**Kick-off: mobile drilling robot for upswept fuselage skins**

An aircraft assembly plant drills the side skins of its aft fuselages by hand, from scaffolds. It wants a mobile drilling robot: a driven base with a jointed arm and a drilling head, which goes from one fuselage to the next. We expect to build four a year.

**The work**
- 6.35 mm holes in aluminium. Drill thrust is 300 N; the skin must be clamped with 400 N.
- The skin stands nearly upright beside the machine. From one stand it must cover a field 6 m long. Holes lie 0.5 to 3 m above the floor at the low end and 2 to 5 m at the high end, with straight limits between.
- Holes within 0.5 mm of their place relative to datum holes in the skin. Chips must be caught at the hole.
- Operators change drills by hand, without realigning the tool.
- 20 kg payload at a tool flange to ISO 9409-1-63-4-M6.

**The hall**
- The working bay is 3.3 m wide, measured from the skin.
- Doorways are 2.2 m wide and 3.3 m high. The parking bay is 6 m long.
- The floor is concrete, up to 15 mm out of true under one wheel. It takes a machine of 4.5 t.
- The machine must move in any direction, sideways too, at 0.5 m/s, with someone walking beside it. It needs half an hour of driving without a mains cord.
- Supply at the stand is 400 V three-phase, 9 kW.
- Safety follows ISO 10218-1. A trapped person must be freed without drive power.

**The maker**
A steel fabricator and machine builder. No machine in the shop takes a long weldment whole, so such finishing goes out. There is no ageing furnace.

---

## What the hole field asks of the arm

The drilling head puts its foot 426 mm ahead of the wrist's centre (130 to the flange, 16 adapter, 190 spindle, 90 foot). With the skin 1.6 m from the machine's centreline, the wrist works 1.17 m out. The arm has its shoulder 320 mm off the turning axis, a 1,150 mm upper arm, and a 1,600 mm forearm offset by 200. From the shoulder it reaches 1,150 + √(1,600² + 200²) = 2.76 m.

| Choice | Sized at the brief's limits | Verdict |
|---|---|---|
| Arm on a fixed pedestal | Field's end is √(3.0² + 1.17²) − 0.32 = 2.90 m away, even at shoulder height | Too short |
| Arm on a vertical mast | Same 2.90 m | Too short |
| Arm on a level track | With the same 2.73 m of travel, shoulder must be above 2.82 m for the 5 m holes and below 2.68 m for the 0.5 m holes | Needs a longer track |
| Arm on an inclined track | 2.38 m at the worst corner | Chosen |
| Steered wheels | Need steering drives, and must turn before moving sideways | Lose |
| Mecanum wheels | Four drives give every direction | Chosen |
| Rigid frame on four wheels | A 15 mm dip unloads a wheel, and mecanum steering needs all four | Loses |
| Rear axle on a rocker | Four wheels stay loaded | Chosen |

The track slopes at 31.5° with a 3.2 m working stroke. It moves the shoulder 2.73 m along and 1.67 m up, from 1.65 to 3.32 m. For travel the carriage parks at mid-stroke.

## Standing still while drilling

Soft wheel treads are no base for a 0.5 mm hole. Four outriggers therefore fold out and are pinned, and 25 kN screw jacks lift the machine. Even if two jacks carry it all, each sees about 20 kN at 4 t. The feet stand 1.27 m off the centreline: the weight resists tipping with 3.5 t × 9.81 × 1.27 = 44 kN·m, against 700 N × 5 m = 3.5 kN·m from the arm's pressing.

A jack at full load pulls its lower hinge lug with 25 × 535 / 406 = 33 kN. A rib inside the side plate takes this to the bulkheads.

## Wheels that carry four tonnes

Each wheel has six tabs at 45°, with half a roller on each side of a tab. The rocker swings ±1.5°, or 42 mm between the rear wheels. The axles are 42CrMo4, tapering in a long cone from a 40 to a 30 mm journal. The roller cores have a polyurethane tread, keyed in four grooves.

## Beam and carriage

The beam is a 508 × 381 × 7.9 mm box on two 216 mm columns and a front shoe. With 0.81 t at midspan it bends only about 0.04 mm (FL³/48EI, span 2.53 m). The wide box gives torsional stiffness and room for guideways far apart. Four roller blocks, 574 mm apart across the beam, share J2's 7.8 kN·m peak as 6.8 kN each, against 30 kN rated.

## Torque and force, axis by axis

Moving masses are estimates still to be weighed.

| Axis | Needs | Has |
|---|---|---|
| Wheels | 2.0 kN at 4 t and 5% assumed rolling drag | 4 × 320 / 0.203 = 6.3 kN |
| Track | 0.81 t × 9.81 × sin 31.5° = 4.2 kN | 8.3 kN; safety clamp 12 kN |
| J1 | 700 N × 1.64 m = 1.15 kN·m | 3.1 kN·m; bearings 11 kN·m |
| J2 | 180 kg at 1.36 m: 2.4 kN·m; pressing at full reach √(2.4² + (0.7 × 2.76)²) = 3.08 | 3.1 kN·m; reducer 4.9 |
| J3 | 124 kg at 0.66 m: 0.80 kN·m; pressing 1.38 | 1.07 kN·m, 2.69 at peak; reducer 1.08 |
| J4, J5 | 20 kg at 0.3 m: 59 N·m | 160 and 87 N·m |
| J6 | 20 kg at 0.1 m: 20 N·m | 44 N·m |
| Quill feed | 300 N | 1 kN |

Clamping acts through the wrist's centre, so it puts no torque on the wrist joints. J1 to J4 use hollow reducers, and the harness runs inside them.

## Drilling without the arm springing

If the arm fed the drill, it would spring at breakthrough. Instead it presses a foot on the skin with 700 N and stands still while a quill feeds the drill 40 mm. The 300 N thrust leaves 700 − 300 = 400 N of clamping while the drill cuts; pressing with 400 N would leave only 100. The 700 N asks √(0.80² + (0.7 × 1.61)²) = 1.38 kN·m of J3, more than the 1.07 its drive and the 1.08 its reducer are rated for, but within the drive's 2.69 peak for the seconds of a cut. Before release the mean torque over a drilling cycle, and the reducer's permitted peak and life, must be worked out; if either part falls short, J3 needs a larger one. J3 must also be tested for heat, hole after hole. Air enters the foot behind the drill bush and carries chips to an extractor. The foot sits on a 1:4 taper under a ring nut: five turns free it, and the taper recentres it. A camera finds the datum holes.

## Pieces for four machines a year

At this volume cut and welded plate wins. Only the arm's hollow shapes earn patterns.

| Pieces | Material | Process and what it asks |
|---|---|---|
| Frame, outriggers, columns, carriage | S355 | Cut plate and sawn tube, welded; most functional holes made afterwards |
| Beam | S355 | Welded; seats milled outside in one clamping |
| Wheel hubs, tabs | S355 | Turned; cut. Tabs bored on the welded hub |
| Arm base | Cast iron | Sand cast round one core, milled |
| Turret | Ductile iron | The same; it takes J1's and J2's torque |
| Upper arm, elbow, wrist housing | A356 | Sand cast; strength counted as cast |
| Forearm | S355 | Tube and turned flanges, finished after welding |
| Arm covers | PA12 | Powder printed, painted |
| Cabinet, junction box, rear hood | Mild steel sheet | Cut and bent |
| Trough walls | Aluminium 6063-T6 | Sawn angle |

Motors, reducers, rack, guideways, roller blocks, jacks, batteries, amplifiers and the drilling unit are bought.

## Power, cables and stops

Two 48 V, 100 Ah batteries drive wheels and jacks. Arm, track and spindle work on 400 V. Three trunks run through a cable chain of 300 mm bend radius to a junction box behind the arm. Emergency stops drop the contactors and brakes. A key and a hold-to-run button release one brake without drive power; the loaded axis then sinks slowly. It would sink onto anyone caught beneath, so two tools go with the machine: a hand-pumped lift for 500 kg, which must reach 3.3 m, as high as the shoulder goes, raises the arm, and a 1.5 t lever hoist with 4 m of chain hauls the carriage up its slope. The hoist is shackled between an eye in the carriage's left cheek and a lug at the beam's upper end; a step ladder reaches both.

An axis that sinks by itself has less friction than load, so raising it takes at most twice the load. Under the elbow that is 2 × 2.4 / 1.15 = 4.2 kN with the arm level, and 2 × 1.93 / 0.81 = 4.8 kN with the upper arm 45° down and the forearm level; the lift has 4.9, too little more to count on with estimated masses. The arm must be weighed, and a stronger lift chosen unless the new sum leaves a clear margin. Along the chain it is 2 × 4.2 / cos 37° = 10.5 kN, where the hoist has 14.7. Before release both must be tried with the brake held off, the lift also on the skin's side, where it has to be carried over an outrigger.

## Assembly and service

1. Weld, finish and paint the structures.
2. Fit the rocker, drives and wheels, then the outriggers and the battery bay.
3. Set up the columns and cabinet. Lower the beam onto pads and two dowels, which hold it on the slope until it is bolted.
4. Run the carriage on from the top, fit the upper stops, and build the arm outward from its base.
5. Pull the cables, test the brakes, and set each joint's zero by a key in its reducer's notches.

Rear motor plugs are reached through hatches in the hood. The wiring panel slides out of the cabinet whole.

## Check against the brief

- **Hole field:** met on reach, 2.38 m against 2.76 m. Arm paths past the machine are to be tested.
- **Bay 3.3 m:** met, 2.97 m from the skin to the far outrigger.
- **Doorway:** met, 1.85 m wide with outriggers folded, against 2.2, and 2.91 m high, against 3.3.
- **Parking 6 m:** met, about 5.0 m with the tool ahead of the nose.
- **4.5 t:** to be weighed. The budget is 3.5 t; the pieces add up to nearly 4.0 t by estimate. That is about 0.5 t over the budget, which must be raised or the structure lightened.
- **Floor 15 mm:** met by the rocker, which allows 42 mm. The raised jack feet clear the floor by only 22 mm.
- **0.5 m/s, any direction:** met forward, 0.80 m/s at full motor speed, and on the diagonal, where only two wheels drive: 0.797 / √2 = 0.56 m/s. Sideways is to be tested. The diagonal sets the wheel gearboxes' 80:1: with 100:1 it would get only 0.45 m/s. They still push that way with 6.3 / √2 = 4.5 kN.
- **Half an hour off the cord:** met, 9.6 kWh / 6 kW = 1.6 h at full motor power.
- **300 N thrust, 400 N clamping, 20 kg:** to be tested. The arm presses with 700 N, which leaves 400 N of clamping during the cut. By estimate the drives' rated torque leaves a clear margin for all but J2 and J3. J3 goes 29% over its own while it presses; J2 has only 1% in hand, which estimated masses can't prove. Once the arm is weighed its sum must be redone, and a heavier arm needs a larger J2 drive.
- **Tool flange:** met, with four M6 on a 63 mm circle, a 40 mm pilot and a 6 mm pin.
- **0.5 mm, chip capture, drill change:** to be tested.
- **9 kW:** to be tested. The motors together could draw more, so their moves must be staggered.
- **ISO 10218-1:** stops, enabling switch and brake release are provided, lift and hoist aren't in the model yet; raising a load off a trapped person is to be tried, and the assessment to be done.

The wheels stay open, because their tread and bearing ratings are unproved: both must be worked out for a 4 t machine before release, and one wheel needs a load test. Trade-offs I accept: the milling program for the whole beam can first run only at the subcontractor. Some dowel holes at J5 and J6 will need a touch of the reamer.

design.py (build123d, millimetres) builds the pieces and their assembly, and ends with product, the parts list, where each made piece names the folder of its shop programs. Its other words: bodies: what moves as one, the first standing still; joins: how the copies of a body hold; joints: a tree, each at 0 in the pose drawn; stops: copies that meet at the end of a range; couples: gears, screws, belts and cables; rolls: how it runs on the floor; cables: drawn only; order: each copy with the way it comes from, and how far; show: about six seconds of the product at work; along: threaded on before the wire is fixed; slings: cloth or cord fast to two bodies; yearly: how many are made in a year; spec: the ratings, loads, sizes and flows of such a product; drives: what moves each axis; tools: tool points with their payload. Part 1 of 7:

FILE: design.py
"""Mobile aerospace robot: a mecanum base, an inclined track and a six-axis arm with a drilling spindle."""

import math
from bisect import bisect
from collections import namedtuple
from contextlib import contextmanager
from functools import cache
from itertools import accumulate

from build123d import *


def sin(degrees):
    return math.sin(math.radians(degrees))


def cos(degrees):
    return math.cos(math.radians(degrees))


def tan(degrees):
    return math.tan(math.radians(degrees))


def circle_of(pcd, angles):
    """Points on a bolt circle: at these angles, or so many evenly, half a step off the x axis."""
    if isinstance(angles, int):
        angles = [(k + 0.5) * 360 / angles for k in range(angles)]
    return [(pcd / 2 * cos(a), pcd / 2 * sin(a)) for a in angles]


def both_sides(x, y):
    return [(-x, y), (x, y)]


def corners(dx, dy, x=0, y=0):
    """Four points, dx and dy to each side of x, y."""
    return [(x + i * dx, y + j * dy) for i in (-1, 1) for j in (-1, 1)]


# ---------------------------------------------------------------- sizes: x forward from the rear face, y to the robot's left, z up

# Stock: inch sheet and plate, metric screws
T2, T3, T5, T6, T8, T10, T13, T16, T19, T25, T32 = 1.9, 3.04, 4.76, 6.35, 7.94, 9.53, 12.7, 15.88, 19.05, 25.4, 31.75
SKIM = 2  # what is faced off a seat after welding
PITCH = {3: 0.5, 4: 0.7, 5: 0.8, 6: 1, 8: 1.25, 10: 1.5, 12: 1.75, 16: 2, 20: 2.5}
CLEAR = {3: 3.4, 4: 4.5, 5: 5.5, 6: 6.6, 8: 9, 10: 11, 12: 13.5, 16: 17.5, 20: 22}
CAP_HEAD = {3: (5.5, 2.5), 4: (7, 3), 5: (8.5, 4), 6: (10, 5), 8: (13, 6), 10: (16, 8), 12: (18, 10), 16: (24, 14), 20: (30, 17)}  # ISO 4762: head, key
BUTTON_HEAD = {4: (7.6, 2.2, 2.5), 5: (9.5, 2.75, 3), 6: (10.5, 3.3, 4), 8: (14, 4.4, 5)}  # ISO 7380: head, height, key
HEXAGON = {5: (8, 3.5, 4.7), 6: (10, 4, 5.2), 8: (13, 5.3, 6.8), 16: (24, 10, 14.8), 20: (30, 12.5, 18)}  # ISO 4017 and 4032: across flats, head, nut
WASHERS = {5: (5.3, 10, 1), 6: (6.4, 12, 1.6), 8: (8.4, 16, 1.6), 12: (13, 24, 2.5), 16: (17, 30, 3), 20: (21, 37, 3)}  # ISO 7089: bore, outside, thickness
WASHER_T, CLINCH_HOLE = WASHERS[20][2], 5.4
DOWEL_GRIP, DOWEL_PLAY = 0.02, 0.03  # a dowel's reamed holes: under its size where it is pressed, over it in the other piece
NEAR, FAR = SIDES = (-1, 1)

# Mecanum wheels
WHEEL_R, WHEEL_Y, REAR_X, FRONT_X = 203, 808, 230, 3210
ROLLERS, ROLLER_ANGLE, ROLLER_R, WHEEL_PHASE = 6, 45, 55, 75
TAB_FOOT, TAB_R, TAB_T, TAB_BEVEL = 66, 42, T32, 14
ROLLER_FROM, ROLLER_TO = TAB_T / 2 + 1.7, 138
CORE_LINE = [(37, ROLLER_FROM), (35, 55), (29, 90), (24, 116), (18.5, ROLLER_TO)]  # radius and place, 18 to 10 under the tread
CORE_KEYS, CORE_KEY_W = [(34, 28), (33, 45), (31, 62), (28, 79)], 6  # floor radius and place of the grooves that key the tread
BIG_NEEDLE, SMALL_NEEDLE = (40, 47, 20), (30, 37, 24)  # HK4020-2RS and HK3024-2RS: bore, outside, width
RECESS_D, RECESS_AT, LIP_T, LIP_BORE, THRUST_T, RETAINER_T = 31, 119, 3, 17, 1.5, 6
BIG_THRUST, SMALL_THRUST, AXLE_COLLAR, COLLAR_RECESS = (40.3, 66, THRUST_T), (16.3, 30, THRUST_T), (44, 4), 50
AXLE_END, AXLE_CONE, AXLE_NOSE, AXLE_ROOT_R = RECESS_AT + THRUST_T + 0.3, (41, 88), (16, RECESS_AT - LIP_T - 0.5), 0.6
AXLE_PLAY, AXLE_GRIP, NEEDLE_GRIP = 0.03, 0.05, 0.045
HUB_D, HUB_FLAT, HUB_BAND, HUB_NOSE_D, HUB_FACE, HUB_FLOOR, HUB_BORE = 200, 89, 35, 176, 65, 32, 40
STUD_PCD, STUDS, SPOKE, POCKET_R, POCKET_CORNER = 110, 6, 8, (30, 78), 10

# Frame
HALF, LOW, DECK = 680, 50, 560
UNDER_DECK, INSIDE = DECK - T10, HALF - T13
AXLE_BOX, AXLE_CORNER, AXLE_END_Y, STUB_FROM = 203.2, 16, 640, 270
ROCKER_WALL_X, REAR_WALL_X, BAY_WALL_X, MID_WALL_X, FRONT_WALL_X = 110, 410, 780, 1630, 2640
NOSE_WALL_X = FRONT_X - AXLE_BOX / 2 - T10
SILL_W, SILL_H, SILL_Z, RAIL_H, SILL_CORNER = 101.6, 76.2, 62, 63.5, 9.5
CAP_FROM, TRAY_FROM, TRAY_HALF, TRAY_Z = 365, 1045, 620, SILL_Z + SILL_H
HOOD_EAVE, HOOD_TOP, HOOD_KNEE, HOOD_BEND, HOOD_BLEND = 435, 490, 190, 8, 6
ROCK, ROCKER_STOP_Y, ROCKER_TIE_Y, SLEEVE_D, END_PLAY = 1.5, 500, 110, 82.55, 0.5
ROCKER_HOLE, ROCKER_HOLE_Y = (220, 120), 230  # a hand reaches each rear motor's plug through it
HATCH_AT, HATCH_OPENING, HATCH_LAP = (300, 230), (150, 200), 18
HATCH_SCREWS = corners((HATCH_OPENING[0] + HATCH_LAP) / 2, (HATCH_OPENING[1] + HATCH_LAP) / 2)
WAY_D, WAY_Y, WAY_Z, NOSE_WAY = 80, 200, 400, (140, 143)  # cable ways in the bulkheads
SILL_WAY, SMALL_WAY_D, JACK_WAY_Z = (HALF - SILL_W / 2, SILL_Z + SILL_H / 2), 50, 330
PIN_D, PIN_PLAY, FLAG_REACH, FLAG_W = 31.75, 0.15, 45, 50
ROCKER_PIN_D, ROCKER_FLAG_REACH, ROCKER_FLAG_W = 50, 55, 72
Bush = namedtuple("Bush", "bore outside rim flange length grip")
HINGE_BUSH, ROCKER_BUSH = Bush(PIN_D, 38.1, 44.45, 3.18, 19.05, 0.05), Bush(ROCKER_PIN_D, 60, 70, 5, 50, 0.08)

# Outriggers: x outward from their pins
OUTRIGGER_X, PIN_Y, PIN_HALF = (635, 2880), 737, 70
OUT_HALF, OUT_ROOT, OUT_KNEE, OUT_TIP = 105, -35, 45, 628
OUT_LOW, OUT_HIGH, OUT_TIP_HIGH, OUT_FLOOR_FROM, LID_LENGTH, LID_HOLE = 75, 455, 140, 330, 210, 90
OUT_HOLES = [(63, 260, 120), (271, 197, 75), (440, 158, 42)]
OUT_SLOPE = math.degrees(math.atan2(OUT_HIGH - OUT_TIP_HIGH, OUT_TIP - OUT_KNEE))
LUG_LOW, LUG_HIGH = OUT_LOW - HINGE_BUSH.flange - END_PLAY - T19, OUT_HIGH + HINGE_BUSH.flange + END_PLAY
PIN_TOP = LUG_HIGH + T19
LUG_RIB_W, LUG_RIB_SNIPE = 100, 10
STOW_HOLE, EAR_R = (52, PIN_HALF + OUT_ROOT - PIN_D / 2 - END_PLAY), 28  # here the lock pin bars the folded outrigger
JACK_X, JACK_MOTOR_X, JACK_STROKE, RAM_D, FOOT_D, FOOT_T, FOOT_Z = 535, -150, 100, 40, 160, 30, 22
JACK_SCREWS = corners(55, 70)
# Two switches on the frame see the lock pin and, when the outrigger is out, its lower hinge plate: place toward the lock pin, height, turn, thickness
SET_UP_SWITCHES, SWITCH_SIZE, SWITCH_SCREWS, SWITCH_FLOOR = {"Pin switch": (PIN_HALF, 150, 90, 36), "Outrigger switch": (10, 92, 0, 18)}, (50, 24), 34, 12

# Beam: x down the slope from its tip, z square to it from its underside
SLOPE, TIP_X, TIP_Z = 31.5, -425, 2548
BEAM_W, BEAM_H, BEAM_CORNER, BEAM_CUT_Z = 508, 381, 16, 75
BEAM_HEEL = (TIP_Z - BEAM_CUT_Z) / sin(SLOPE)
DIAPHRAGMS, DIAPHRAGM_GAP, LUGS_X = [900, 1600, 2600, 3600, 3950], 2.5, [1600, 3600]
HAND_HOLES, HAND_HOLE_D = [(x, 30) for x in (1250, 2400, 3775)], 200  # the diaphragms are welded through them
SEAT_W, SEAT_Y = 63.5, 206
WAY_W, WAY_T, WAY_EDGE, WAY_LENGTH, WAY_PITCH = 100, 25, 280, 5200, 200
WAY_LOW = BEAM_H + T19
WAY_SCREWS = [(WAY_PITCH * (k + 0.5), 0) for k in range(WAY_LENGTH // WAY_PITCH)]
MODULE, PINION_TEETH, RACK_TEETH, RACK_W, RACK_PITCH_LINE, RACK_Y, PINION_Z = 4, 25, 300, 39, 35, -135, 510
RACK_LENGTH, RACK_SEAT_H, RACK_LEDGE, RACK_STEP = RACK_TEETH * MODULE * math.pi, 69.85, T13, 10 * MODULE * math.pi
RACK_LOW = PINION_Z - MODULE * PINION_TEETH / 2 - RACK_PITCH_LINE
RACK_SCREWS = [((k + 0.5) * RACK_STEP - RACK_LENGTH / 2, 14) for k in range(RACK_TEETH // 10)]
RACK_DOWELS = [(end * x, 14) for end in SIDES for x in (RACK_STEP, RACK_LENGTH / 2 - RACK_STEP)]  # two in each of its two lengths
PORT_AT, PORT_D = (320, 162), 50
SADDLE_LENGTH, SADDLE_PITCH, SADDLE_Y = 700, 275, 185
SHOE_X, SHOE_LENGTH, SHOE_HALF, SHOE_SCREWS, RIB_Y = 3790, 340, 340, corners(115, 300), 240
SHOE_DOWELS, SHOE_DOWEL_D = [(0, -300), (0, 300)], 20  # they hold the beam on the slope until it is bolted

# Columns
COLUMN_X, COLUMN_Y, COLUMN_D, PAD_D, PAD_H = 600, 400, 215.9, 120, 40
PAD_SPIGOT, PAD_SPIGOT_H, ANCHOR_W = 32, 8, 57.15
COLUMN_FOOT, FOOT_BOLTS = (380, 450), corners(150, 185)
COLUMN_BASE, HEAD_Z = DECK + PAD_H + T25, -(T25 + PAD_H + T25)
COLUMN_TOP = TIP_Z - (COLUMN_X - TIP_X) * tan(SLOPE) + HEAD_Z / cos(SLOPE)
SADDLE_X = (COLUMN_X - TIP_X) * cos(SLOPE) + (TIP_Z - COLUMN_TOP) * sin(SLOPE)
FOOT_GUSSET, HEAD_GUSSET, HEAD_GUSSET_ANGLE = (50, 400), (135, 250), 55

# Carriage: x along the beam from its middle
CARRIAGE_X, STROKE, SWITCH_AT, OVERRUN = 2670, 1600, 40, 170  # working stroke to each side; beyond it, overtravel switch and buffer
TRAVEL = STROKE + OVERRUN
CARRIAGE_HALF, CARRIAGE_SIDE, CARRIAGE_Z, CHEEK_TOP, DRIVE_X = 465, 340, 530, 625, 30
BLOCK_X, BLOCK_LENGTH, BLOCK_Y, BLOCK_SCREWS = 360, 190, 287, corners(60, 25)
BUFFER_LENGTH, STOP_SIZE, STOP_SCREWS, BUFFER_Z = 45, (80, 69.85, 50.8), corners(24, 21), 26
BLOCK_SEAT, GEARBOX_SEAT, GREASER_SCREWS = (203, 333), 200, [(100, -27), (100, 27)]  # faced bands under the deck and across the cheek
STOP_X = TRAVEL + BLOCK_X + BLOCK_LENGTH / 2 + BUFFER_LENGTH + STOP_SIZE[0] / 2
STOP_Y, SENSOR_Z, GREASE_AT = 243, 338, (400, 0)
HAUL_EYE, HAUL_EYE_D, HAUL_LUG_AT = (25 - CARRIAGE_HALF, 577), 18, (100, 300)  # between these a lever hoist hauls the carriage up without drive power
SENSORS_X = [CARRIAGE_X + end * (STROKE + SWITCH_AT + BLOCK_X + BLOCK_LENGTH / 2) for end in SIDES] + [CARRIAGE_X + STROKE + BLOCK_X - 60]  # overtravel twice, home
WEDGE_HALF, WEDGE_Y, WEDGE_WAY_Z, SEAT_HALF, TONGUE_END, TONGUE_HALF, SEAT_T = 235, 218, -150, 250, -570, 160, T25 - SKIM

# Cable chain and its trough
BRACKETS_X, BRACKET_BAR, BRACKET_CORNER, BRACKET_TOP, BRACKET_END = [170, 1060, 1950, 2830], 38.1, 7, 75, 700
BRACKET_SCREWS = [(-42, 0), (42, 0)]
TROUGH_FROM, TROUGH_TO, TROUGH_H, TROUGH_LEG, TROUGH_Y, TROUGH_SINK = 150, 2970, 114.3, 50.8, (400, 680), 11.2
TROUGH_HOLES = [(TROUGH_FROM + 60 + 75 * k, 72) for k in range(37)]
CHAIN_Y, CHAIN_W, CHAIN_H, CHAIN_R, CHAIN_PITCH = -sum(TROUGH_Y) / 2, 260, 72, 300, 91
CHAIN_LOOP, CHAIN_FIXED, CHAIN_DRIVEN, CHAIN_SCREWS = 1410, 2780, 2570, corners(22, 102)
TRUNKS, COUPLING_SCREWS, COUPLING_HALF = [(-48, 22), (0, 22), (48, 16)], [(0, -78), (0, 78)], 45  # place across the chain, diameter
CHAIN_LOW = BRACKET_TOP + T5
CHAIN_SHELF = CHAIN_LOW + 2 * CHAIN_R
SHELF_SCREWS = [(-50, 585), (50, 585), (0, 605)]

# Arm
J1_X, SEAT_Z, BASE_H = 2130, 1920, 250
SHOULDER_OUT, SHOULDER_UP, UPPER_LENGTH, ELBOW_OFFSET, FOREARM_LENGTH = 320, 235, 1150, 200, 1600
J2_POSE, J3_POSE, J4_POSE, J5_POSE = 21, 52, -25, -70  # J2 below level, the others from straight
BASE_FOOT, BASE_FOOT_T, TUNNEL_END, BASE_BOLTS = (480, 460), 30, -300, corners(205, 155) + corners(155, 195)
BASE_DOWELS, DOWEL_D, RING_T = [(-110, -214), (110, 214)], 8, 30
RING_R, RING_HALF, DISC_R, DISC_T = 200, 22, 145, 30
HUB_SEAT, ARM_WALL, ARM_MID = 30, 16, 84
SHOULDER_HUB, ELBOW_HUB = (136, 158, 156), (92, 116, 156)  # window radius, rim radius, rim height
ELBOW_R, ELBOW_HALF, BARREL_R, BARREL_FROM, BARREL_TO = 140, 42, 115, 120, 310
ELBOW_BACK, WEB_KNEE, WEB_BLEND, THROAT_AT, THROAT_R = 30, (215, -50), 25, (138, 64), 15
WEB_WINDOWS = [(160, -20), (210, 35)]  # they core out the elbow's web
TUBE_D, TUBE_END, FLANGE_D, FLANGE_T, FLANGE_PCD, WRIST_PILOT, WRIST_PILOT_PLAY = 101.6, 1050, 140, 14, 122, 90, 0.15
TUBE_PLAY, FOREARM_BORE = 0.6, 70  # of the flanges' spigots in the raw tube, a side
CHEEK_FACE, BELT_SPAN, BELT_PITCH, BELT_W, PULLEY_TEETH, PULLEY_Y = -88, 210, 5, 15, 22, -104
WRIST_HALF, WRIST_BACK, WRIST_FRONT, FLANGE_FACE = 47, -80, 66, 130
TOOL_D, TOOL_PCD, TOOL_PILOT, ADAPTER_D, ADAPTER_T, SPINDLE_PCD = 80, 63, 40, 110, 16, 96  # ISO 9409-1-63-4-M6
SPINDLE_D, SPINDLE_LENGTH, DRILL_D, QUILL_D, FEED, NOSE_PILOT = 80, 190, 6.35, 56, 40, 66
NOSE_LENGTH, DRILL_BUSH, CAMERA_AT, CAMERA_SCREWS = 90, (DRILL_D + 0.03, 12, 16), (50, 120), [(-44, 0), (-28, 0)]
NOSE_THREAD, NOSE_PITCH, NOSE_TAPER, NOSE_CONE = (90, 14), 2, 1 / 4, 8  # the drilling unit's nose: M90 x 2, and a short taper that centres the foot without play
FOOT_BODY_D, FOOT_NECK_D, FOOT_SHOULDER, FOOT_FLANGE = 78, 58, 62, (86, 10)
RING_NUT_D, RING_NUT_LIP, RING_NUT_SKIRT, SPANNER_HOLE = 106, 6, 10, (6.5, 4)
CHIP_PORT, AIR_INLET, AIR_INLETS = (25.5, 42), (8, 69), 6  # diameter and place along the foot
CHIP_BEND, CHIP_BEND_FROM = (25.4, 1.65, 38.1, 52.4), 32  # 1 inch hygienic tube bend: outside, wall, radius, leg
EXTRACTOR_AT, EXTRACTOR_D, EXTRACTOR_LENGTH, EXTRACTOR_SCREWS = (50, 110), 90, 120, [(-35, 0), (35, 0)]
COWL_SEAM, COVER_WALL, STOCK, BLEND, ROOT_T = 255, 3, 3, 4, 18
COWL_SLEEVE, COWL_POST_D = Bush(CLEAR[6], 9, 18, 1.5, 7.5, 0), 26
BOX_SIZE, BOX_WAY, STRIP_X, COWL_WAY_X, BOX_EARTH = (255, 250, 245), (-483, 160), -490, -130, (-403, 105)
TUNNEL_DRAFT, TUNNEL_SEAL = 1, (8, 6.5)  # the seal's width and free height

# Rows of the flowing bodies: x, y0, y1, z0, z1, fullness, widest line
NECK_ROWS = [(15, -137, 139, -76, 76, 2.6, 0), (52, -128, 240, -72, 72, 2.6, 0), (95, -98, 330, -56, 56, 2.6, 0), (135, -42, 340, -32, 32, 3, 0), (180, 50, 300, -20, 20, 3.5, 0),
             (255, 110, 300, -18, 18, 3.5, 0), (315, 145, 300, -16, 16, 3.5, 0)]
NECK_ROOM = [(36, -112, 130, -52, 52, 2.6, 0), (60, -100, 165, -48, 48, 2.6, 0), (84, -78, 165, -39, 39, 2.6, 0), (104, -48, 125, -28, 28, 2.6, 0)]
UPPER_ROWS = [(-178, -178, 178, 18, 150, 5, ARM_MID), (15, -178, 178, 18, 150, 5, ARM_MID), (200, -146, 146, 18, 147, 4, ARM_MID), (400, -114, 114, 20, 142, 3.4, ARM_MID),
              (700, -98, 98, 22, 138, 3, ARM_MID), (950, -110, 110, 20, 138, 3.4, ARM_MID), (1135, -138, 138, 18, 138, 5, ARM_MID), (1288, -138, 138, 18, 138, 5, ARM_MID)]
COWL_ROWS = [(-340, 34, 270, 140, 446, (2.6, 3.6), 250), (-60, 25, 288, 124, 460, (2.6, 3.6), 250), (70, 25, 290, 124, 460, (2.6, 3.6), 250),
             (195, 25, 290, 124, 460, (2.6, 7), 250), (330, 25, 290, 124, 444, (2.6, 7), 250), (470, 25, 290, 124, 432, (2.6, 7), 250)]
ELBOW_COVER_ROWS = [(-90, -84, 84, 136, 290, 2.4, 212), (10, -100, 100, 110, 304, 2.2, 206), (BARREL_FROM, -113, 113, 87, 313, 2, ELBOW_OFFSET)]
ELBOW_WAY, ELBOW_WAY_Y, ELBOW_WAY_D = (10, ELBOW_OFFSET), 106, 50  # where the harness enters the elbow's cover
WRIST_ROWS = [(-545, -55, 55, -55, 55, 2, 0), (-440, -57, 57, -57, 57, 2, 0), (-355, -72, 58, -59, 59, 2.4, 0), (-275, -108, 56, -63, 63, 3.6, 0), (-190, -114, 52, -65, 65, 4, 0),
              (-140, -114, 5, -68, 68, 4, 0), (-90, -114, -53, -73, 73, 4, 0), (-8, -114, -63, -76, 76, 4, 0), (76, -114, -63, -76, 76, 4, 0)]
WRIST_ROOM = [(-560, -42, 42, -42, 42, 2, 0), (-440, -45, 45, -45, 45, 2, 0), (-355, -57, 46, -47, 47, 2.4, 0), (-275, -73, 44, -50, 50, 3.6, 0), (-205, -74, 40, -52, 52, 4, 0),
              (-172, -74, 26, -52, 52, 4, 0)]
BELT_COVER_SCREWS = [(-BELT_SPAN - 28, -44), (-BELT_SPAN - 28, 44), (-100, -57), (-100, 57), (65, 0)]
MOTOR_PLATE_SCREWS = [(-BELT_SPAN + 44, -24), (-BELT_SPAN + 44, 24), (-BELT_SPAN - 42, 0)]
WRIST_COVER_SCREWS, WRIST_CABLE_X, HAND_CABLE_X, IO_BOX_X, IO_BOX_Z, IO_SCREWS = corners(36, 40, -6), -285, -50, 430, 148, [(-85, 0), (85, 0)]
WRIST_WINDOW_D, WRIST_WINDOW_Y, PLUG_D, PLUG_LENGTH, PLUG_NOSE = 60, 57, 22, 45, (12, 8)  # fingers reach the J5 motor's plug through the window

# Cabinet: from its lower left front corner
CABINET_AT, CABINET_W, CABINET_D, CABINET_H, DOOR_DEPTH, PLINTH, SHEET_BEND = (850, -620, DECK), 590, 480, 780, 22, 80, 2
CABINET_SCREWS, CABINET_WAY = corners(240, 150, CABINET_W / 2, 235), (CABINET_W / 2, 230, 140)
PANEL_Y, PANEL_GAP, PANEL_RAILS_Z = 430, 3, (253, 737)  # the panel passes the front's opening with this gap all round
PANEL_STUDS = [(x, z) for z in PANEL_RAILS_Z for x in (155, 535)]
HINGES_Z, DOOR_SCREWS, ISOLATOR_AT, HOOK_AT, SOCKET_AT, FAN_AT = (200, 660), [(14, 160), (14, 700)], (95, 670), (290, 580), (530, 420), (200, 390)
OUTLET_AT, FILTER_SIZE, FILTER_HOLE, FRONT_OPENING, FRONT_CORNER = (160, 630), 250, 223, (40, 552, 108, 752), (133, 728)
RELEASE_AT, RELEASE_SCREWS, SAFEGUARD_AT = (130, 680), [(0, -68), (0, 68)], (130, 560)
RETURN_W, SEAL_LINE, SEAL_W, SEAL_H = 26, (24, 580, 92, 768), 12, 22.4  # the seal's free height
BOARD_EDGES, BOARD_T, SPACER, BOARD_AT = (-75, 75, -48, 80), 1.6, 10, (472, 161)
BOARD_HOLES = [(x, y) for x in (BOARD_EDGES[0] + 6, 0, BOARD_EDGES[1] - 6) for y in (BOARD_EDGES[2] + 6, BOARD_EDGES[3] - 6)]
BOARD_SUPPLY, BOARD_STOP, BOARD_BRAKES, BOARD_AMPLIFIERS, BOARD_RELEASE, PIN_PITCH = (-62, 4), (-62, -20), (0, 40), (0, 26), (-2, 63), 3.81  # its plugs
TERMINAL_BOX_AT, STOP_BUTTON_AT, ANTENNA_AT, INLET_AT = (1560, -560), (1065, 560), (300, 590), (380, 445)
RESISTOR_AT, RESISTOR_SIZE, RESISTOR_SCREWS, RESISTOR_GAP = (1400, 400), (380, 120, 110), corners(205, 40), 30  # beside the batteries, not over them
COIL_AT, COIL_R, CORD_D, PENDANT_LEAD_D = (215, -310), 170, 17, 10
PANEL_EARTHS, DOOR_EARTH, SHELL_EARTH, DECK_EARTH = [(190 + 40 * k, 253) for k in range(5)], (540, 250), (130, 250), (1000, -120)
EARTH_LUG_T, EARTH_LUG_REACH, EARTH_LUG_H = 1, 14, 16
HINGE_AXIS, HINGE_SCREWS_Y, DOOR_SWING = (25, 6), (13, 42), 103
GLAND_HOLE, SPACER_TUBE = 22, (9.525, 2)

# Bought drives. Servo motors, named with their top speed: square, length, pilot, bolt circle, screw, shaft, its length, rotor, its length, kg
Servo = namedtuple("Servo", "name square length pilot pcd screw shaft reach rotor stack kg")
BIG_SERVO = Servo("AC servo motor 4.4 kW 400 V, 28 N m, 4000 rpm, with 43 N m brake and absolute encoder", 180, 290, 114.3, 200, 12, 35, 55, 100, 130, 23)
LONG_SERVO = Servo("AC servo motor 4 kW 400 V, 12.6 N m, 4000 rpm, with 20 N m brake and absolute encoder", 130, 280, 110, 145, 8, 28, 50, 66, 150, 16)
WHEEL_SERVO = Servo("servo motor 1.5 kW 48 V, 4.8 N m, 3000 rpm, with 8 N m brake and absolute encoder", 130, 200, 110, 145, 8, 24, 45, 60, 70, 9)
ROLL_SERVO = Servo("AC servo motor 600 W 400 V, 1.9 N m, 6000 rpm, with 2 N m brake and absolute encoder", 60, 150, 50, 70, 5, 14, 30, 32, 70, 2.2)
WRIST_SERVO = Servo("AC servo motor 400 W 400 V, 1.3 N m, 6000 rpm, with 1.3 N m brake and absolute encoder", 60, 110, 50, 70, 5, 14, 30, 32, 45, 1.7)

# Gearheads, z = 0 behind their flange: flange (square with four screws), its thickness, bolt circle, screws, their size; body, its back and nose;
# output, its face, bolt circle, screws, their size, spigot; cable bore; motor, its seat; ratio, kg
Gear = namedtuple("Gear", "name flange thick pcd count screw body back nose out face out_pcd out_screws out_screw spigot bore servo seat ratio kg")
TWO_ARCS = tuple(side * (90 + 22.5 * k) for side in SIDES for k in range(-2, 3))
BIG_GEAR = Gear("hollow right-angle cycloidal reducer size 500, 141:1, 4900 N m, with angular-contact main bearings 11000 N m and oil seal",
                340, 25, 312, 12, 12, 284, 50, 70, 266, 80, 236, TWO_ARCS, 16, 120, 60, BIG_SERVO, Location((-105, 0, -145), (0, 90, 0)), 141, 74)
ELBOW_GEAR = Gear("hollow right-angle cycloidal reducer size 110, 121:1, 1078 N m, with angular-contact main bearings 2940 N m and oil seal",
                  244, 20, 222, 12, 10, 200, 74, 50, 182, 60, 150, 8, 12, 80, 44, LONG_SERVO, Location((-80, 0, -143), (0, 90, 0)), 121, 29)
ROLL_GEAR = Gear("hollow cycloidal reducer size 50, 100:1, 490 N m, with angular-contact main bearings 1764 N m, 3528 N m in an emergency stop, and oil seal",
                 218, 16, 202, 8, 8, 182, 42, 40, 152, 48, 132, 8, 8, 70, 36, ROLL_SERVO, Pos(-55, 0, -42), 100, 15)
PITCH_GEAR = Gear("strain wave reducer size 25, 100:1, with input shaft, crossed roller bearing and seals",
                  115, 10, 103, 8, 5, 90, 0, 43, 76, 51, 50, 6, 6, 24, 0, None, Pos(0, 0, 0), 100, 1.7)
FLANGE_GEAR = Gear("strain wave reducer size 20, 80:1, with crossed roller bearing and seals",
                   94, 10, 107, 4, 6, 82, 18, 36, 66, 44, 28, 6, 5, 14, 0, WRIST_SERVO, Location((0, 0, -18), (0, 0, -90)), 80, 1.5)
WHEEL_GEAR = Gear("planetary wheel gearbox 80:1, 450 N m, with paired tapered roller bearings, lip seal and six M16 studs",
                  200, 16, 226, 4, 16, 172, 150, 44, 150, WHEEL_Y - HUB_BAND - AXLE_END_Y - T19, STUD_PCD, STUDS, 16, HUB_BORE, 0, WHEEL_SERVO, Pos(0, 0, -150), 80, 25)
TRACK_GEAR = Gear("low-backlash long-neck planetary gearbox 35:1, 480 N m, with tapered roller bearings",
                  170, 14, 200, 4, 12, 120, 86, 186, 84, 14 + CARRIAGE_SIDE + T19 - SKIM + RACK_Y - RACK_W - 0.5, 56, 6, 10, 30, 0, LONG_SERVO, Pos(0, 0, -86), 35, 16)
FIT, WIDE_FIT, GRIP, LEAD_IN = 0.04, 0.15, 0.04, 0.8  # what a bought pilot is under its nominal size, up to 150 and over; what a pressed hub's bore is under it; chamfer of a register
ANGLED = (BIG_GEAR, ELBOW_GEAR)
# One dowel in each arm reducer's case and one in its output clock them to their links, half in each: diameter, length, radius on the output
CLOCKING = {BIG_GEAR: (12, 30, 118), ELBOW_GEAR: (10, 30, 75), ROLL_GEAR: (8, 24, 66), PITCH_GEAR: (5, 12, 25), FLANGE_GEAR: (4, 12, 26)}
ZERO_KEY = 4  # a key of this width enters the notches of case and output together at the joint's zero, and masters its encoder
INPUT_PILOT = 10  # the sun gear's end in the output
WHEEL_PLUG, WHEEL_SOCKET = (46, 90), (40, 12)  # diameter and length of the M40 x 1.5 hybrid plug, and of its thread
ROOT_X = BARREL_TO + ROLL_GEAR.face

# Bought electrical units: what it is, width, height, depth, kg
Unit = namedtuple("Unit", "name w h depth kg")
UNITS = {
    "Servo amplifier": Unit("servo amplifier 400 V 17 A, 45 A at peak, with safe torque off, 24 V logic supply, brake relay and dynamic brake", 60, 230, 200, 2.8),
    "Supply module": Unit("servo supply module 400 V 15 kW with brake chopper, ready contact and fuses", 76, 230, 200, 5),
    "Motion controller": Unit("motion controller 24 V 40 W with EtherCAT and radio", 130, 150, 150, 2),
    "Safety controller": Unit("two-channel safety controller 24 V with 36 inputs and stop relays", 90, 110, 120, 0.8),
    "Control supply": Unit("power supply 400 V to 24 V 20 A with fuse", 84, 130, 130, 1.4),
    "Fuse block": Unit("electronic fuse block 24 V 40 A with eight channels, each set from 1 to 10 A", 42, 127, 130, 0.4),
    "Tool supply": Unit("power supply 400 V to 48 V 10 A with a fuse at inlet and outlet", 60, 130, 130, 1.1),
    "Battery converter": Unit("converter 48 V to 24 V 20 A with fuse and decoupling diode", 60, 130, 130, 1.1),
    "Spindle inverter": Unit("spindle inverter 400 V 1.5 kW with fuses and safe torque off", 84, 150, 150, 1.5),
    "Contactor": Unit("safety contactor 400 V 32 A, 24 V coil", 55, 90, 100, 0.6),
    "Terminal strip": Unit("finger-safe three-tier terminal strip 400 V 32 A, 72 ways on keyed plugs, with ten screened sockets for encoders and fieldbus", 230, 90, 70, 1.6),
    "Wheel amplifier": Unit("servo amplifier 48 V 100 A with safe torque off", 110, 170, 60, 1.2),
    "Jack driver": Unit("four-channel motor driver 48 V 15 A with fuses and safe torque off", 110, 170, 60, 1),
    "Battery distributor": Unit("distributor 48 V 200 A with two DC contactors in series and a fuse for each outlet", 260, 110, 70, 3),
}
PANEL_ROWS = {590: [("Supply module", 81), *(("Servo amplifier", 150 + 61 * k) for k in range(7))],
              356: [("Motion controller", 110), ("Safety controller", 222), ("Fuse block", 290), ("Control supply", 355), ("Tool supply", 429), ("Spindle inverter", 503)],
              174: [("Contactor", 72), ("Contactor", 129), ("Terminal strip", 275)]}
PANEL_UNITS = {name: [(x, z) for other, x in row if other == name] for z, row in PANEL_ROWS.items() for name, _ in row}
BAY_UNITS = {"Wheel amplifier": [(y, 220) for y in (-330, -190, 190, 330)], "Jack driver": [(0, 220)], "Battery distributor": [(0, 420)], "Battery converter": [(440, 430)]}
BATTERY_SIZE, BATTERY_X, BATTERY_TONGUE, TONGUE_PLAY = (470, 280, 370), 1330, (28, 4), 0.4
BATTERIES_AT = [(BATTERY_X, side * BATTERY_SIZE[1] / 2) for side in SIDES]
GUIDE_W, GUIDE_H, GUIDE_REBATE, GUIDE_SCREW_Z, BATTERY_PAD, BATTERY_PAD_X = T25, 38.1, (14, BATTERY_TONGUE[1] + TONGUE_PLAY), 25, (30, 25, 6), 200
GUIDE_X = BATTERY_SIZE[0] / 2 + BATTERY_TONGUE[0] + TONGUE_PLAY - GUIDE_REBATE[0] + GUIDE_W / 2
GUIDE_END = BATTERY_SIZE[1] + BATTERY_PAD[2] - 1  # the pads are squeezed by 1
CHARGER_SIZE, CHARGER_AT, CHARGER_SCREWS = (70, 100, 385), (1235, -372), [(-50, 0), (50, 0)]


# ---------------------------------------------------------------- features

UP, DOWN = (Align.CENTER, Align.CENTER, Align.MIN), (Align.CENTER, Align.CENTER, Align.MAX)
CUT = Mode.SUBTRACT


def top(z):
    return Plane.XY.offset(z)


def under(z):
    """Looks down; its y runs against the piece's."""
    return Plane((0, 0, z), x_dir=(1, 0, 0), z_dir=(0, 0, -1))


def near(y):
    """Looks toward -y, with x and z as its axes."""
    return Plane.XZ.offset(-y)


def far(y):
    """Looks toward +y; its y runs against the piece's z."""
    return Plane((0, y, 0), x_dir=(1, 0, 0), z_dir=(0, 1, 0))


def ahead(x):
    """Looks toward +x, with y and z as its axes."""
    return Plane.YZ.offset(x)


def behind(x):
    """Looks toward -x; its x runs against the piece's y."""
    return Plane((x, 0, 0), x_dir=(0, -1, 0), z_dir=(-1, 0, 0))


def spots(on, points):
    place = on.location if isinstance(on, Plane) else on
    return [place * Pos(x, y, 0) for x, y in points]


def moved(points, at):
    return [(at[0] + x, at[1] + y) for x, y in points]


def block(x0, x1, y0, y1, z0, z1, mode=Mode.ADD):
    with Locations(((x0 + x1) / 2, (y0 + y1) / 2, (z0 + z1) / 2)):
        Box(abs(x1 - x0), abs(y1 - y0), abs(z1 - z0), mode=mode)


def bosses(on, points, d, height):
    with Locations(*spots(on, points)):
        Cylinder(d / 2, height, align=UP)


def holes(on, points, d, depth):
    with Locations(*spots(on, points)):
        Cylinder(d / 2, depth, align=DOWN, mode=CUT)


def register(on, d, depth):
    """A bore that locates a pilot, with its lead-in."""
    holes(on, [(0, 0)], d, depth)
    with Locations(on):
        Cone(d / 2, d / 2 + LEAD_IN, LEAD_IN, align=DOWN, mode=CUT)


def half_section(*points):
    """Radius and height of a turned shape."""
    with BuildSketch(Plane.XZ) as sketch:
        Polygon(*points, align=None)
    return sketch.sketch


def outline(*points, radius=0, on=Plane.XY):
    with BuildSketch(on) as sketch:
        Polygon(*points, align=None)
        if radius:
            fillet(sketch.vertices(), radius)
    return sketch.sketch


def rounded_rectangle(x0, x1, y0, y1, radius, on=Plane.XY):
    return outline((x0, y0), (x1, y0), (x1, y1), (x0, y1), radius=radius, on=on)


def box_section(w, h, wall, radius, on=Plane.XY):
    with BuildSketch(on) as sketch:
        RectangleRounded(w, h, radius)
        RectangleRounded(w - 2 * wall, h - 2 * wall, radius - wall, mode=CUT)
    return sketch.sketch


def folded(points, thickness, radius, on):
    """The section of a bent sheet: points along its outside, which has the metal on its left."""
    corner = [Vector(*p) for p in points]
    ways = [(b - a).normalized() for a, b in zip(corner, corner[1:])]
    lefts = [Vector(-w.Y, w.X) for w in ways]
    inner = [p + (a + b) * (thickness / (1 + a.dot(b))) for p, a, b in zip(corner, [lefts[0], *lefts], [*lefts, lefts[-1]])]
    with BuildSketch(on) as sketch:
        Polygon(*corner, *inner[::-1], align=None)
        for k, (a, b) in enumerate(zip(ways, ways[1:]), 1):
            tight, wide = (inner[k], corner[k]) if a.cross(b).Z > 0 else (corner[k], inner[k])
            fillet(sketch.vertices().sort_by_distance(tight)[0], radius)
            fillet(sketch.vertices().sort_by_distance(wide)[0], radius + thickness)
    return sketch.sketch


def hexagon(across_flats, on):
    with BuildSketch(on) as sketch:
        RegularPolygon(across_flats / 2, 6, major_radius=False)
    return sketch.sketch


def tap_drill(size):
    return {8: 6.8, 12: 10.2}.get(size, size - PITCH[size])


@cache
def blind_thread(size, depth):
    """A thread at its major diameter, and the drill's run-out under it."""
    core, floor = tap_drill(size) / 2, depth + 3 * PITCH[size]
    with BuildPart() as hole:
        revolve(half_section((0, 0), (size / 2, 0), (size / 2, -depth), (core, -depth), (core, -floor), (0, -floor - core / tan(59))), Axis.Z)
    return hole.part


def tapped(on, points, size, depth):
    with Locations(*spots(on, points)):
        add(blind_thread(size, depth), mode=CUT)


def dowel_holes(on, points, d, depth):
    """Reamed, with the drill's point under them."""
    with BuildPart(mode=Mode.PRIVATE) as hole:
        revolve(half_section((0, 0), (d / 2, 0), (d / 2, -depth), (0, -depth - d / 2 / tan(59))), Axis.Z)
    with Locations(*spots(on, points)):
        add(hole.part, mode=CUT)


def threads(on, points, size, depth, male=False, pitch=None):
    """The same holes or studs of a bought piece, for its list of threads."""
    return [{"male": male, "d": size, "pitch": pitch or PITCH[size], "from": list(p.position), "to": list((p * Pos(0, 0, depth if male else -depth)).position)} for p in spots(on, points)]


def unit_screws(unit, x=0, y=0):
    return [(x, y - unit.h / 2 - 8), (x, y + unit.h / 2 + 8)]


# ---------------------------------------------------------------- flowing bodies


def row_section(x, y0, y1, z0, z1, n, mid, slope, side):
    """The outline across X at x: y0 to y1 wide at height mid, z0 to z1 high. n: 2 an ellipse, 3 full, 6 nearly square; (above, below) if they differ. Both halves lean in from mid by slope, the draft."""
    y, half, edges = (y0 + y1) / 2, (y1 - y0) / 2, []
    for high, power in zip((z1 - mid, z0 - mid), n if isinstance(n, tuple) else (n, n)):
        if abs(high) < 1e-6:
            edges.append(Edge.make_line((x, y1, mid), (x, y0, mid)))
            continue
        lean = min(slope * abs(high), 0.6 * half)
        turns = [k * math.pi / 400 for k in range(401)]
        rise = [abs(math.sin(t)) ** (2 / power) if 0 < k < 400 else 0 for k, t in enumerate(turns)]
        fine = [Vector(x, y + (half - lean * r) * math.copysign(abs(math.cos(t)) ** (2 / power), math.cos(t)), mid + high * r) for t, r in zip(turns, rise)]
        run = [0, *accumulate((b - a).length for a, b in zip(fine, fine[1:]))]
        spots = [(bisect(run, s := run[-1] * k / 12) - 1, s) for k in range(1, 12)]
        points = [fine[0], *(fine[i] + (fine[i + 1] - fine[i]) * ((s - run[i]) / (run[i + 1] - run[i])) for i, s in spots), fine[-1]]
        ways = [Vector(0, -lean, way * high).normalized() * (run[-1] / 12) for way in (1, -1)]
        edges.append(Edge.make_spline(points, ways, parameters=list(range(13)), scale=False))
    return Wire([edges[side < 0], Edge.make_line((x, y0, mid), (x, y1, mid))] if side else edges)


def rounded(s, depth, how):
    """Rows that close the end s over depth: a "dome", a barrel about "y" or "z" (which narrows at its tip, for draft), or "flat" with an edge of that radius."""
    x, y0, y1, z0, z1, n, mid = s
    y, out = (y0 + y1) / 2, []
    for f in (0.12, 0.2, 0.3, 0.4, 0.5, 0.6, 0.7, 0.8, 0.87, 0.93, 0.97, 0.99, 1):
        fy, fz = {"dome": (f, f), "y": (1, f), "z": (f, 1 - (1 - f) ** 4 * 1.3), "flat": (1, 1)}[how]
        edge = abs(depth) * (1 - f) * (how == "flat")
        out.append((x + depth * (1 - math.sqrt(1 - f * f)), y + (y0 - y) * fy + edge, y + (y1 - y) * fy - edge, mid + (z0 - mid) * fz + edge, mid + (z1 - mid) * fz - edge, n, mid))
    return out


def even(rows):
    """Rows at even steps, on curves that pass through the given ones and never overshoot them: a loft through uneven sections bulges."""
    flat = [(*r[:5], *(r[5] if isinstance(r[5], tuple) else (r[5], r[5])), r[6]) for r in rows]
    steps = [math.hypot(b[0] - a[0], max(abs(v - u) for u, v in zip(a[1:5], b[1:5]))) for a, b in zip(flat, flat[1:])]
    rates = [[(v - u) / h for u, v in zip(a, b)] for a, b, h in zip(flat, flat[1:], steps)]
    slopes = [rates[0], *([2 * p * q / (p + q) if p * q > 0 else 0 for p, q in zip(a, b)] for a, b in zip(rates, rates[1:])), rates[-1]]
    out, count = [], min(max(round(sum(steps) / 15), 20), 40)
    for i in range(count):
        s, k = i * sum(steps) / (count - 1), 0
        while k < len(steps) - 1 and s > steps[k]:
            s, k = s - steps[k], k + 1
        t, h = s / steps[k], steps[k]
        r = [(1 + 2 * t) * (1 - t) ** 2 * a + t * (1 - t) ** 2 * h * p + t * t * (3 - 2 * t) * b + t * t * (t - 1) * h * q for a, b, p, q in zip(flat[k], flat[k + 1], slopes[k], slopes[k + 1])]
        out.append((*r[:5], (r[5], r[6]), r[7]))
    return out


def laid(rows, wall, start, end, past):
    rows = [(*r[:5], r[5] if len(r) > 5 else 2.5, r[6] if len(r) > 6 else (r[3] + r[4]) / 2) for r in rows]
    if wall:
        slope = lambda k, i: (rows[min(k + 1, len(rows) - 1)][i] - rows[max(k - 1, 0)][i]) / (rows[min(k + 1, len(rows) - 1)][0] - rows[max(k - 1, 0)][0])
        rows = [(r[0], *(r[i] + wall * math.hypot(1, slope(k, i)) * (1 if i % 2 else -1) for i in range(1, 5)), *r[5:]) for k, r in enumerate(rows)]
    for way, how in ((1, start), (-1, end)):
        first, rest = (rows[0], rows[1:]) if way > 0 else (rows[-1], rows[-2::-1])
        first = (first[0] + way * (wall if how else -past * bool(wall)), *first[1:])
        rows = ((rounded(first, way * max(how[0] - wall, 1), how[1]) if how else [first]) + rest)[::way]
    return even(rows)


def body(rows, wall=0.0, start=None, end=None, side=0, past=1.0, draft=1.5, at=Plane.XY):
    """A smooth solid along X through rows (x, y0, y1, z0, z1, n, mid); n and mid may be left off; mid = z0 (a flat bottom) is for solid bodies with square or dome ends only.
    start, end: (depth, "dome", "y", "z" or "flat") closes that end inside the first or last x, round or with an edge radius, and the next row lies further in than depth; None cuts it square and leaves it open.
    With wall: the room inside, which runs past an open end. side: 1 or -1 gives only what lies above or below mid; a room then reaches 1 past it, so that a half shell is the one less the other. at: where X, Y and Z lie."""
    rows = [(*r[:6], r[6] - side * bool(wall)) for r in laid(rows, wall, start, end, past)]
    near = [(rows[max(k - 1, 0)], rows[min(k + 1, len(rows) - 1)]) for k in range(len(rows))]
    steep = [min(math.hypot(1, max(abs(b[1] - a[1]), abs(b[2] - a[2])) / (b[0] - a[0])), 4) for a, b in near]
    return Solid.make_loft([at * row_section(*r, math.tan(math.radians(draft)) * s, side) for r, s in zip(rows, steep)])


# ---------------------------------------------------------------- standard parts


@cache
def make_cap_screw(d, length):
    head, key = CAP_HEAD[d]
    with BuildPart() as screw:
        revolve(half_section((0, -length), (d / 2 - 0.4, -length), (d / 2, 0.4 - length), (d / 2, 0), (head / 2, 0), (head / 2, 0.9 * d), (head / 2 - 0.1 * d, d), (0, d)), Axis.Z)
        extrude(hexagon(key, top(d)), -0.55 * d, mode=CUT)
    return screw.part


@cache
def make_button_screw(d, length):
    head, height, key = BUTTON_HEAD[d]
    with BuildPart() as screw:
        with BuildSketch(Plane.XZ):
            with BuildLine():
                Polyline((0.7 * key, height), (0, height), (0, -length), (d / 2, -length), (d / 2, 0), (head / 2, 0), (head / 2, 0.15 * height))
                RadiusArc((head / 2, 0.15 * height), (0.7 * key, height), -0.6 * head)
            make_face()
        revolve(axis=Axis.Z)
        extrude(hexagon(key, top(height)), -0.6 * height, mode=CUT)
    return screw.part


@cache
def make_countersunk_screw(d, length):
    with BuildPart() as screw:
        revolve(half_section((0, -length), (d / 2, -length), (d / 2, -0.62 * d), (1.12 * d, 0), (0, 0)), Axis.Z)
        extrude(hexagon(0.6 * d, Plane.XY), -0.4 * d, mode=CUT)
    return screw.part


@cache
def make_hexagon_bolt(d, length):
    flats, height, _ = HEXAGON[d]
    with BuildPart() as bolt:
        extrude(hexagon(flats, Plane.XY), height)
        revolve(half_section((0, 0), (flats, 0), (flats / 2, height), (0, height)), Axis.Z, mode=Mode.INTERSECT)
        Cylinder(d / 2, length, align=DOWN)
    return bolt.part


@cache
def make_nut(d):
    flats, _, height = HEXAGON[d]
    with BuildPart() as nut:
        extrude(hexagon(flats, Plane.XY), height)
        revolve(half_section((d / 2, 0), (flats / 2, 0), (flats, height / 2), (flats / 2, height), (d / 2, height)), Axis.Z, mode=Mode.INTERSECT)
    return nut.part


@cache
def make_ring(bore, outside, width):
    """A washer or a drawn-cup needle bearing."""
    with BuildPart() as ring:
        Cylinder(outside / 2, width, align=UP)
        Cylinder(bore / 2, width, align=UP, mode=CUT)
    return ring.part


@cache
def make_flanged_bush(size):
    with BuildPart() as bush:
        Cylinder(size.rim / 2, size.flange, align=UP)
        Cylinder((size.outside + size.grip) / 2, size.length - size.flange, align=DOWN)
        holes(top(size.flange), [(0, 0)], size.bore, size.length)
    return bush.part


@cache
def make_stud(d, length):
    with BuildPart() as stud:
        Cylinder(d / 2, length, align=DOWN)
    return stud.part


@cache
def make_grommet(d, thickness):
    r = d / 2
    with BuildPart() as grommet:
        revolve(half_section((r - 2, -thickness), (r, -thickness), (r, 0), (r + 6, 0), (r + 6, 2), (r, 2), (r - 2, 0)), Axis.Z)
    return grommet.part


@cache
def make_cable_grip(d, length, rim, leads):
    """It is split to go round the leads, and grips and seals each; drawn closed"""
    plug = d / 2 + 1
    with BuildPart() as grip:
        revolve(half_section((0, 3), (plug + rim - 1, 3), *[(plug + rim, 0)] * (rim > 0), (plug, 0), (plug, 2 - length), (plug - 2, -length), (0, -length)), Axis.Z)
        for x, y, lead_d in leads:
            holes(top(3), [(x, y)], lead_d, length + 3)
    return grip.part


@cache
def make_clinch_nut():
    with BuildPart() as nut:
        Cylinder(3.95, 2, align=UP)
        Cylinder(CLINCH_HOLE / 2, 0.9, align=DOWN)
        holes(top(2), [(0, 0)], 4, 3)
    return nut.part


@cache
def make_clinch_stud():
    with BuildPart() as stud:
        Cylinder(2.5, 16, align=UP)
        chamfer(stud.edges().group_by(Axis.Z)[-1], 0.6)
    return stud.part


@cache
def make_dowel(d, length):
    with BuildPart() as dowel:
        Cylinder(d / 2, length, align=UP)
        chamfer(dowel.edges().filter_by(GeomType.CIRCLE), d / 10)
    return dowel.part


# ---------------------------------------------------------------- bought motors and gearheads


def keyed(d, on, play=0):
    """A shaft's section with its parallel key."""
    with BuildSketch(on) as sketch:
        Circle(d / 2)
        Rectangle(d / 2 + d / 10 + play, d / 4 + play, align=(Align.MIN, Align.CENTER))
    return sketch.sketch


def rotor_section(servo, gap):
    """Shaft, magnets, brake disc and encoder disc, grown by gap."""
    shaft, front = servo.shaft / 2 + min(gap, 0.04), -0.12 * servo.length
    back, brake, disc = front - servo.stack, -0.74 * servo.length, -0.9 * servo.length
    drums = [(front, back, servo.rotor / 2), (brake, brake - 0.03 * servo.length, 0.3 * servo.square), (disc, disc - 2, 0.22 * servo.square)]
    steps = [p for a, b, r in drums for p in ((shaft, a + gap / 4), (r + gap, a + gap / 4), (r + gap, b - gap / 4), (shaft, b - gap / 4))]
    return half_section((0, 3), (shaft, 3), *steps[:-1], (0, steps[-1][1]))


def wrist_socket():
    return far(WRIST_SERVO.square / 2).location * Pos(0, 0.895 * WRIST_SERVO.length, 0)


@cache
def make_motor_plug():
    """Its keyed insert and its coupling screw are drawn as one"""
    d, depth = PLUG_NOSE
    with BuildPart() as plug:
        revolve(half_section((0, 0.5 - depth), (d / 2, 0.5 - depth), (d / 2, 0), (PLUG_D / 2, 0), (PLUG_D / 2, PLUG_LENGTH - 12), (7, PLUG_LENGTH), (0, PLUG_LENGTH)), Axis.Z)
    return plug.part


def wheel_socket():
    """Where the plug's coupling nut ends, behind the wheel motor."""
    return under(-WHEEL_SERVO.length - 2).location * Pos(0, -0.42 * WHEEL_SERVO.square, 0)


@cache
def make_wheel_plug():
    """Its keyed insert and its coupling nut are drawn as one"""
    (d, length), (thread, depth) = WHEEL_PLUG, WHEEL_SOCKET
    with BuildPart() as plug:
        revolve(half_section((0, 0), (d / 2, 0), (d / 2, 30), (d / 2 - 3, 33), (d / 2 - 3, length - 12), (15, length), (0, length)), Axis.Z)
        holes(under(0), [(0, 0)], thread, depth)
    return plug.part

@cache
def make_servo_case(servo):
    half, flange, neck = servo.square / 2, 0.1 * servo.square, servo.pcd / 2 - 0.9 * servo.screw
    cut = neck * math.sqrt(2) - half
    eight = [(half, -cut), (half, cut), (cut, half), (-cut, half), (-half, cut), (-half, -cut), (-cut, -half), (cut, -half)]
    with BuildPart() as case:
        extrude(rounded_rectangle(-half, half, -half, half, 0.4 * half), -flange)
        extrude(outline(*eight), -0.82 * servo.length)
        bosses(under(0.82 * -servo.length), [(0, 0)], 1.3 * half, 0.18 * servo.length)
        block(-0.35 * half, 0.35 * half, 0, half, -0.97 * servo.length, -0.82 * servo.length)  # socket for the keyed hybrid plug
        if servo is WRIST_SERVO:
            holes(wrist_socket(), [(0, 0)], *PLUG_NOSE)
        if servo is WHEEL_SERVO:
            bosses(wheel_socket() * Pos(0, 0, -30), [(0, 0)], WHEEL_SOCKET[0], 30 + WHEEL_SOCKET[1])
        Cylinder((servo.pilot - FIT) / 2, 3, align=UP)
        holes(Plane.XY, circle_of(servo.pcd, 4), CLEAR[servo.screw], flange)
        revolve(rotor_section(servo, 0.4), Axis.Z, mode=CUT)
    return case.part


@cache
def make_servo_rotor(servo):
    with BuildPart() as rotor:
        revolve(rotor_section(servo, 0), Axis.Z)
        Cylinder(servo.shaft / 2, servo.reach, align=UP)
        extrude(keyed(servo.shaft, top(8)), servo.reach - 8)
    return rotor.part


def output_foot(gear):
    return gear.nose - min(30, 0.5 * gear.nose)


def output_section(gear, gap):
    out, low = gear.out / 2 + gap, output_foot(gear)
    return half_section((0, low - gap), (out + 4, low - gap), (out + 4, low + 10 + gap), (out, low + 10 + gap), (out, gear.face), (0, gear.face))


def input_size(gear):
    """Diameter and length of the input gear, from the motor's face."""
    if gear in ANGLED:
        return gear.servo.square / 3, -gear.seat.position.X - gear.bore / 2 - 7
    return (gear.servo.shaft + 14 if gear.servo else 28), gear.back + output_foot(gear) - 1


def gear_back(gear):
    return 2 * -gear.seat.position.Z - gear.back if gear in ANGLED else gear.back


def motor_threads(gear):
    return gear.seat * under(0).location, circle_of(gear.servo.pcd, 4), gear.servo.screw, 2 * gear.servo.screw


def case_dowel(gear):
    return [(gear.pcd / 2, 0)] if gear.count > 4 else [(gear.flange / 2 - 5, gear.flange / 4)]


def output_dowel(gear):
    return [(-CLOCKING[gear][2], 0)]


def dowel_depth(gear):
    return CLOCKING[gear][1] / 2 + 2


def dowel_slot(gear, on, points):
    """It points at the axis, and so leaves the centring to the register."""
    with BuildSketch(on) as sketch:
        with Locations(*points):
            SlotCenterToCenter(2, CLOCKING[gear][0] + DOWEL_PLAY)
    return sketch.sketch


def dowel_seat(gear, on, points):
    """In a link, for a gearhead's dowel: a reamed hole or, where it stands far from the axis, a slot."""
    if gear in ANGLED:
        extrude(dowel_slot(gear, on, points), -dowel_depth(gear), mode=CUT)
    else:
        dowel_holes(on, points, CLOCKING[gear][0] + DOWEL_PLAY, dowel_depth(gear))


def cowl_threads():
    """Where the cowl and its nose are screwed to the big gearhead: on its back, and on its lower side."""
    back, half = gear_back(BIG_GEAR), BIG_SERVO.square / 2
    return [(under(-back), corners(62, 50, -22), 6, 12), (near(-half), [(-82, -back + 30), (-82, -back + 125)], 6, 12)]


@cache
def make_gear_case(gear):
    half, (d, length) = gear.flange / 2, input_size(gear)
    with BuildPart() as case:
        if gear.count == 4:
            extrude(rounded_rectangle(-half, half, -half, half, 0.15 * half), gear.thick)
        else:
            Cylinder(half, gear.thick, align=UP)
        bosses(top(-gear.back), [(0, 0)], gear.body - (WIDE_FIT if gear.body > 150 else FIT), gear.back + gear.nose)
        if gear in ANGLED:
            with BuildSketch(top(-gear_back(gear))):
                with Locations((gear.seat.position.X, 0)):
                    Rectangle(gear.servo.square / 3 - gear.seat.position.X, gear.servo.square, align=(Align.MIN, Align.CENTER))
                Circle((gear.body - WIDE_FIT) / 2, mode=Mode.INTERSECT)
            extrude(amount=gear_back(gear) - gear.back)
        if gear in CLOCKING:
            holes(top(gear.thick), case_dowel(gear), CLOCKING[gear][0] - DOWEL_GRIP, gear.thick)
            block(-ZERO_KEY / 2, ZERO_KEY / 2, 0, gear.body, gear.nose - 3, gear.nose, CUT)
        if gear is BIG_GEAR:
            for on, points, size, depth in cowl_threads():
                holes(on, points, size, depth)
        if gear is TRACK_GEAR:
            extrude(rounded_rectangle(-65, 65, -65, 65, 26, top(-gear.back)), 24)
        holes(top(gear.thick), circle_of(gear.pcd, gear.count), CLEAR[gear.screw], gear.thick)
        revolve(output_section(gear, 0.05), Axis.Z, mode=CUT)
        if gear.bore:
            holes(top(gear.nose), [(0, 0)], gear.bore + 12.2, gear.nose + gear_back(gear))
        back = gear.seat * under(0).location
        holes(back, [(0, 0)], d + 0.1, length + (0.9 if gear.bore else 1))
        if gear.servo:
            holes(back, [(0, 0)], gear.servo.pilot, 4)
            holes(*motor_threads(gear))
    return case.part


def output_threads(gear):
    points = circle_of(gear.out_pcd, gear.out_screws)
    return (top(gear.face), points, 16, HUB_FLOOR + 20, True) if gear is WHEEL_GEAR else (top(gear.face), points, gear.out_screw, 2 * gear.out_screw)


@cache
def make_gear_output(gear):
    with BuildPart() as output:
        revolve(output_section(gear, 0), Axis.Z)
        bosses(top(gear.face), [(0, 0)], gear.spigot - FIT, 4)
        chamfer(output.edges().group_by(Axis.Z)[-1], 0.8)
        if not gear.bore:
            holes(under(output_foot(gear)), [(0, 0)], INPUT_PILOT + 0.1, 6)
        if gear is WHEEL_GEAR:
            bosses(*output_threads(gear)[:4])
        else:
            holes(*output_threads(gear))
        if gear in CLOCKING:
            holes(top(gear.face), output_dowel(gear), CLOCKING[gear][0] - DOWEL_GRIP, CLOCKING[gear][1] / 2)
            block(-ZERO_KEY / 2, ZERO_KEY / 2, gear.out / 2 - 3, gear.out, gear.nose - 3, gear.face - 2, CUT)
        if gear.bore:
            bosses(under(gear.nose), [(0, 0)], gear.bore + 12, gear.nose + gear_back(gear))
            holes(top(gear.face + 4), [(0, 0)], gear.bore, gear.face + 4 + gear_back(gear))
    return output.part
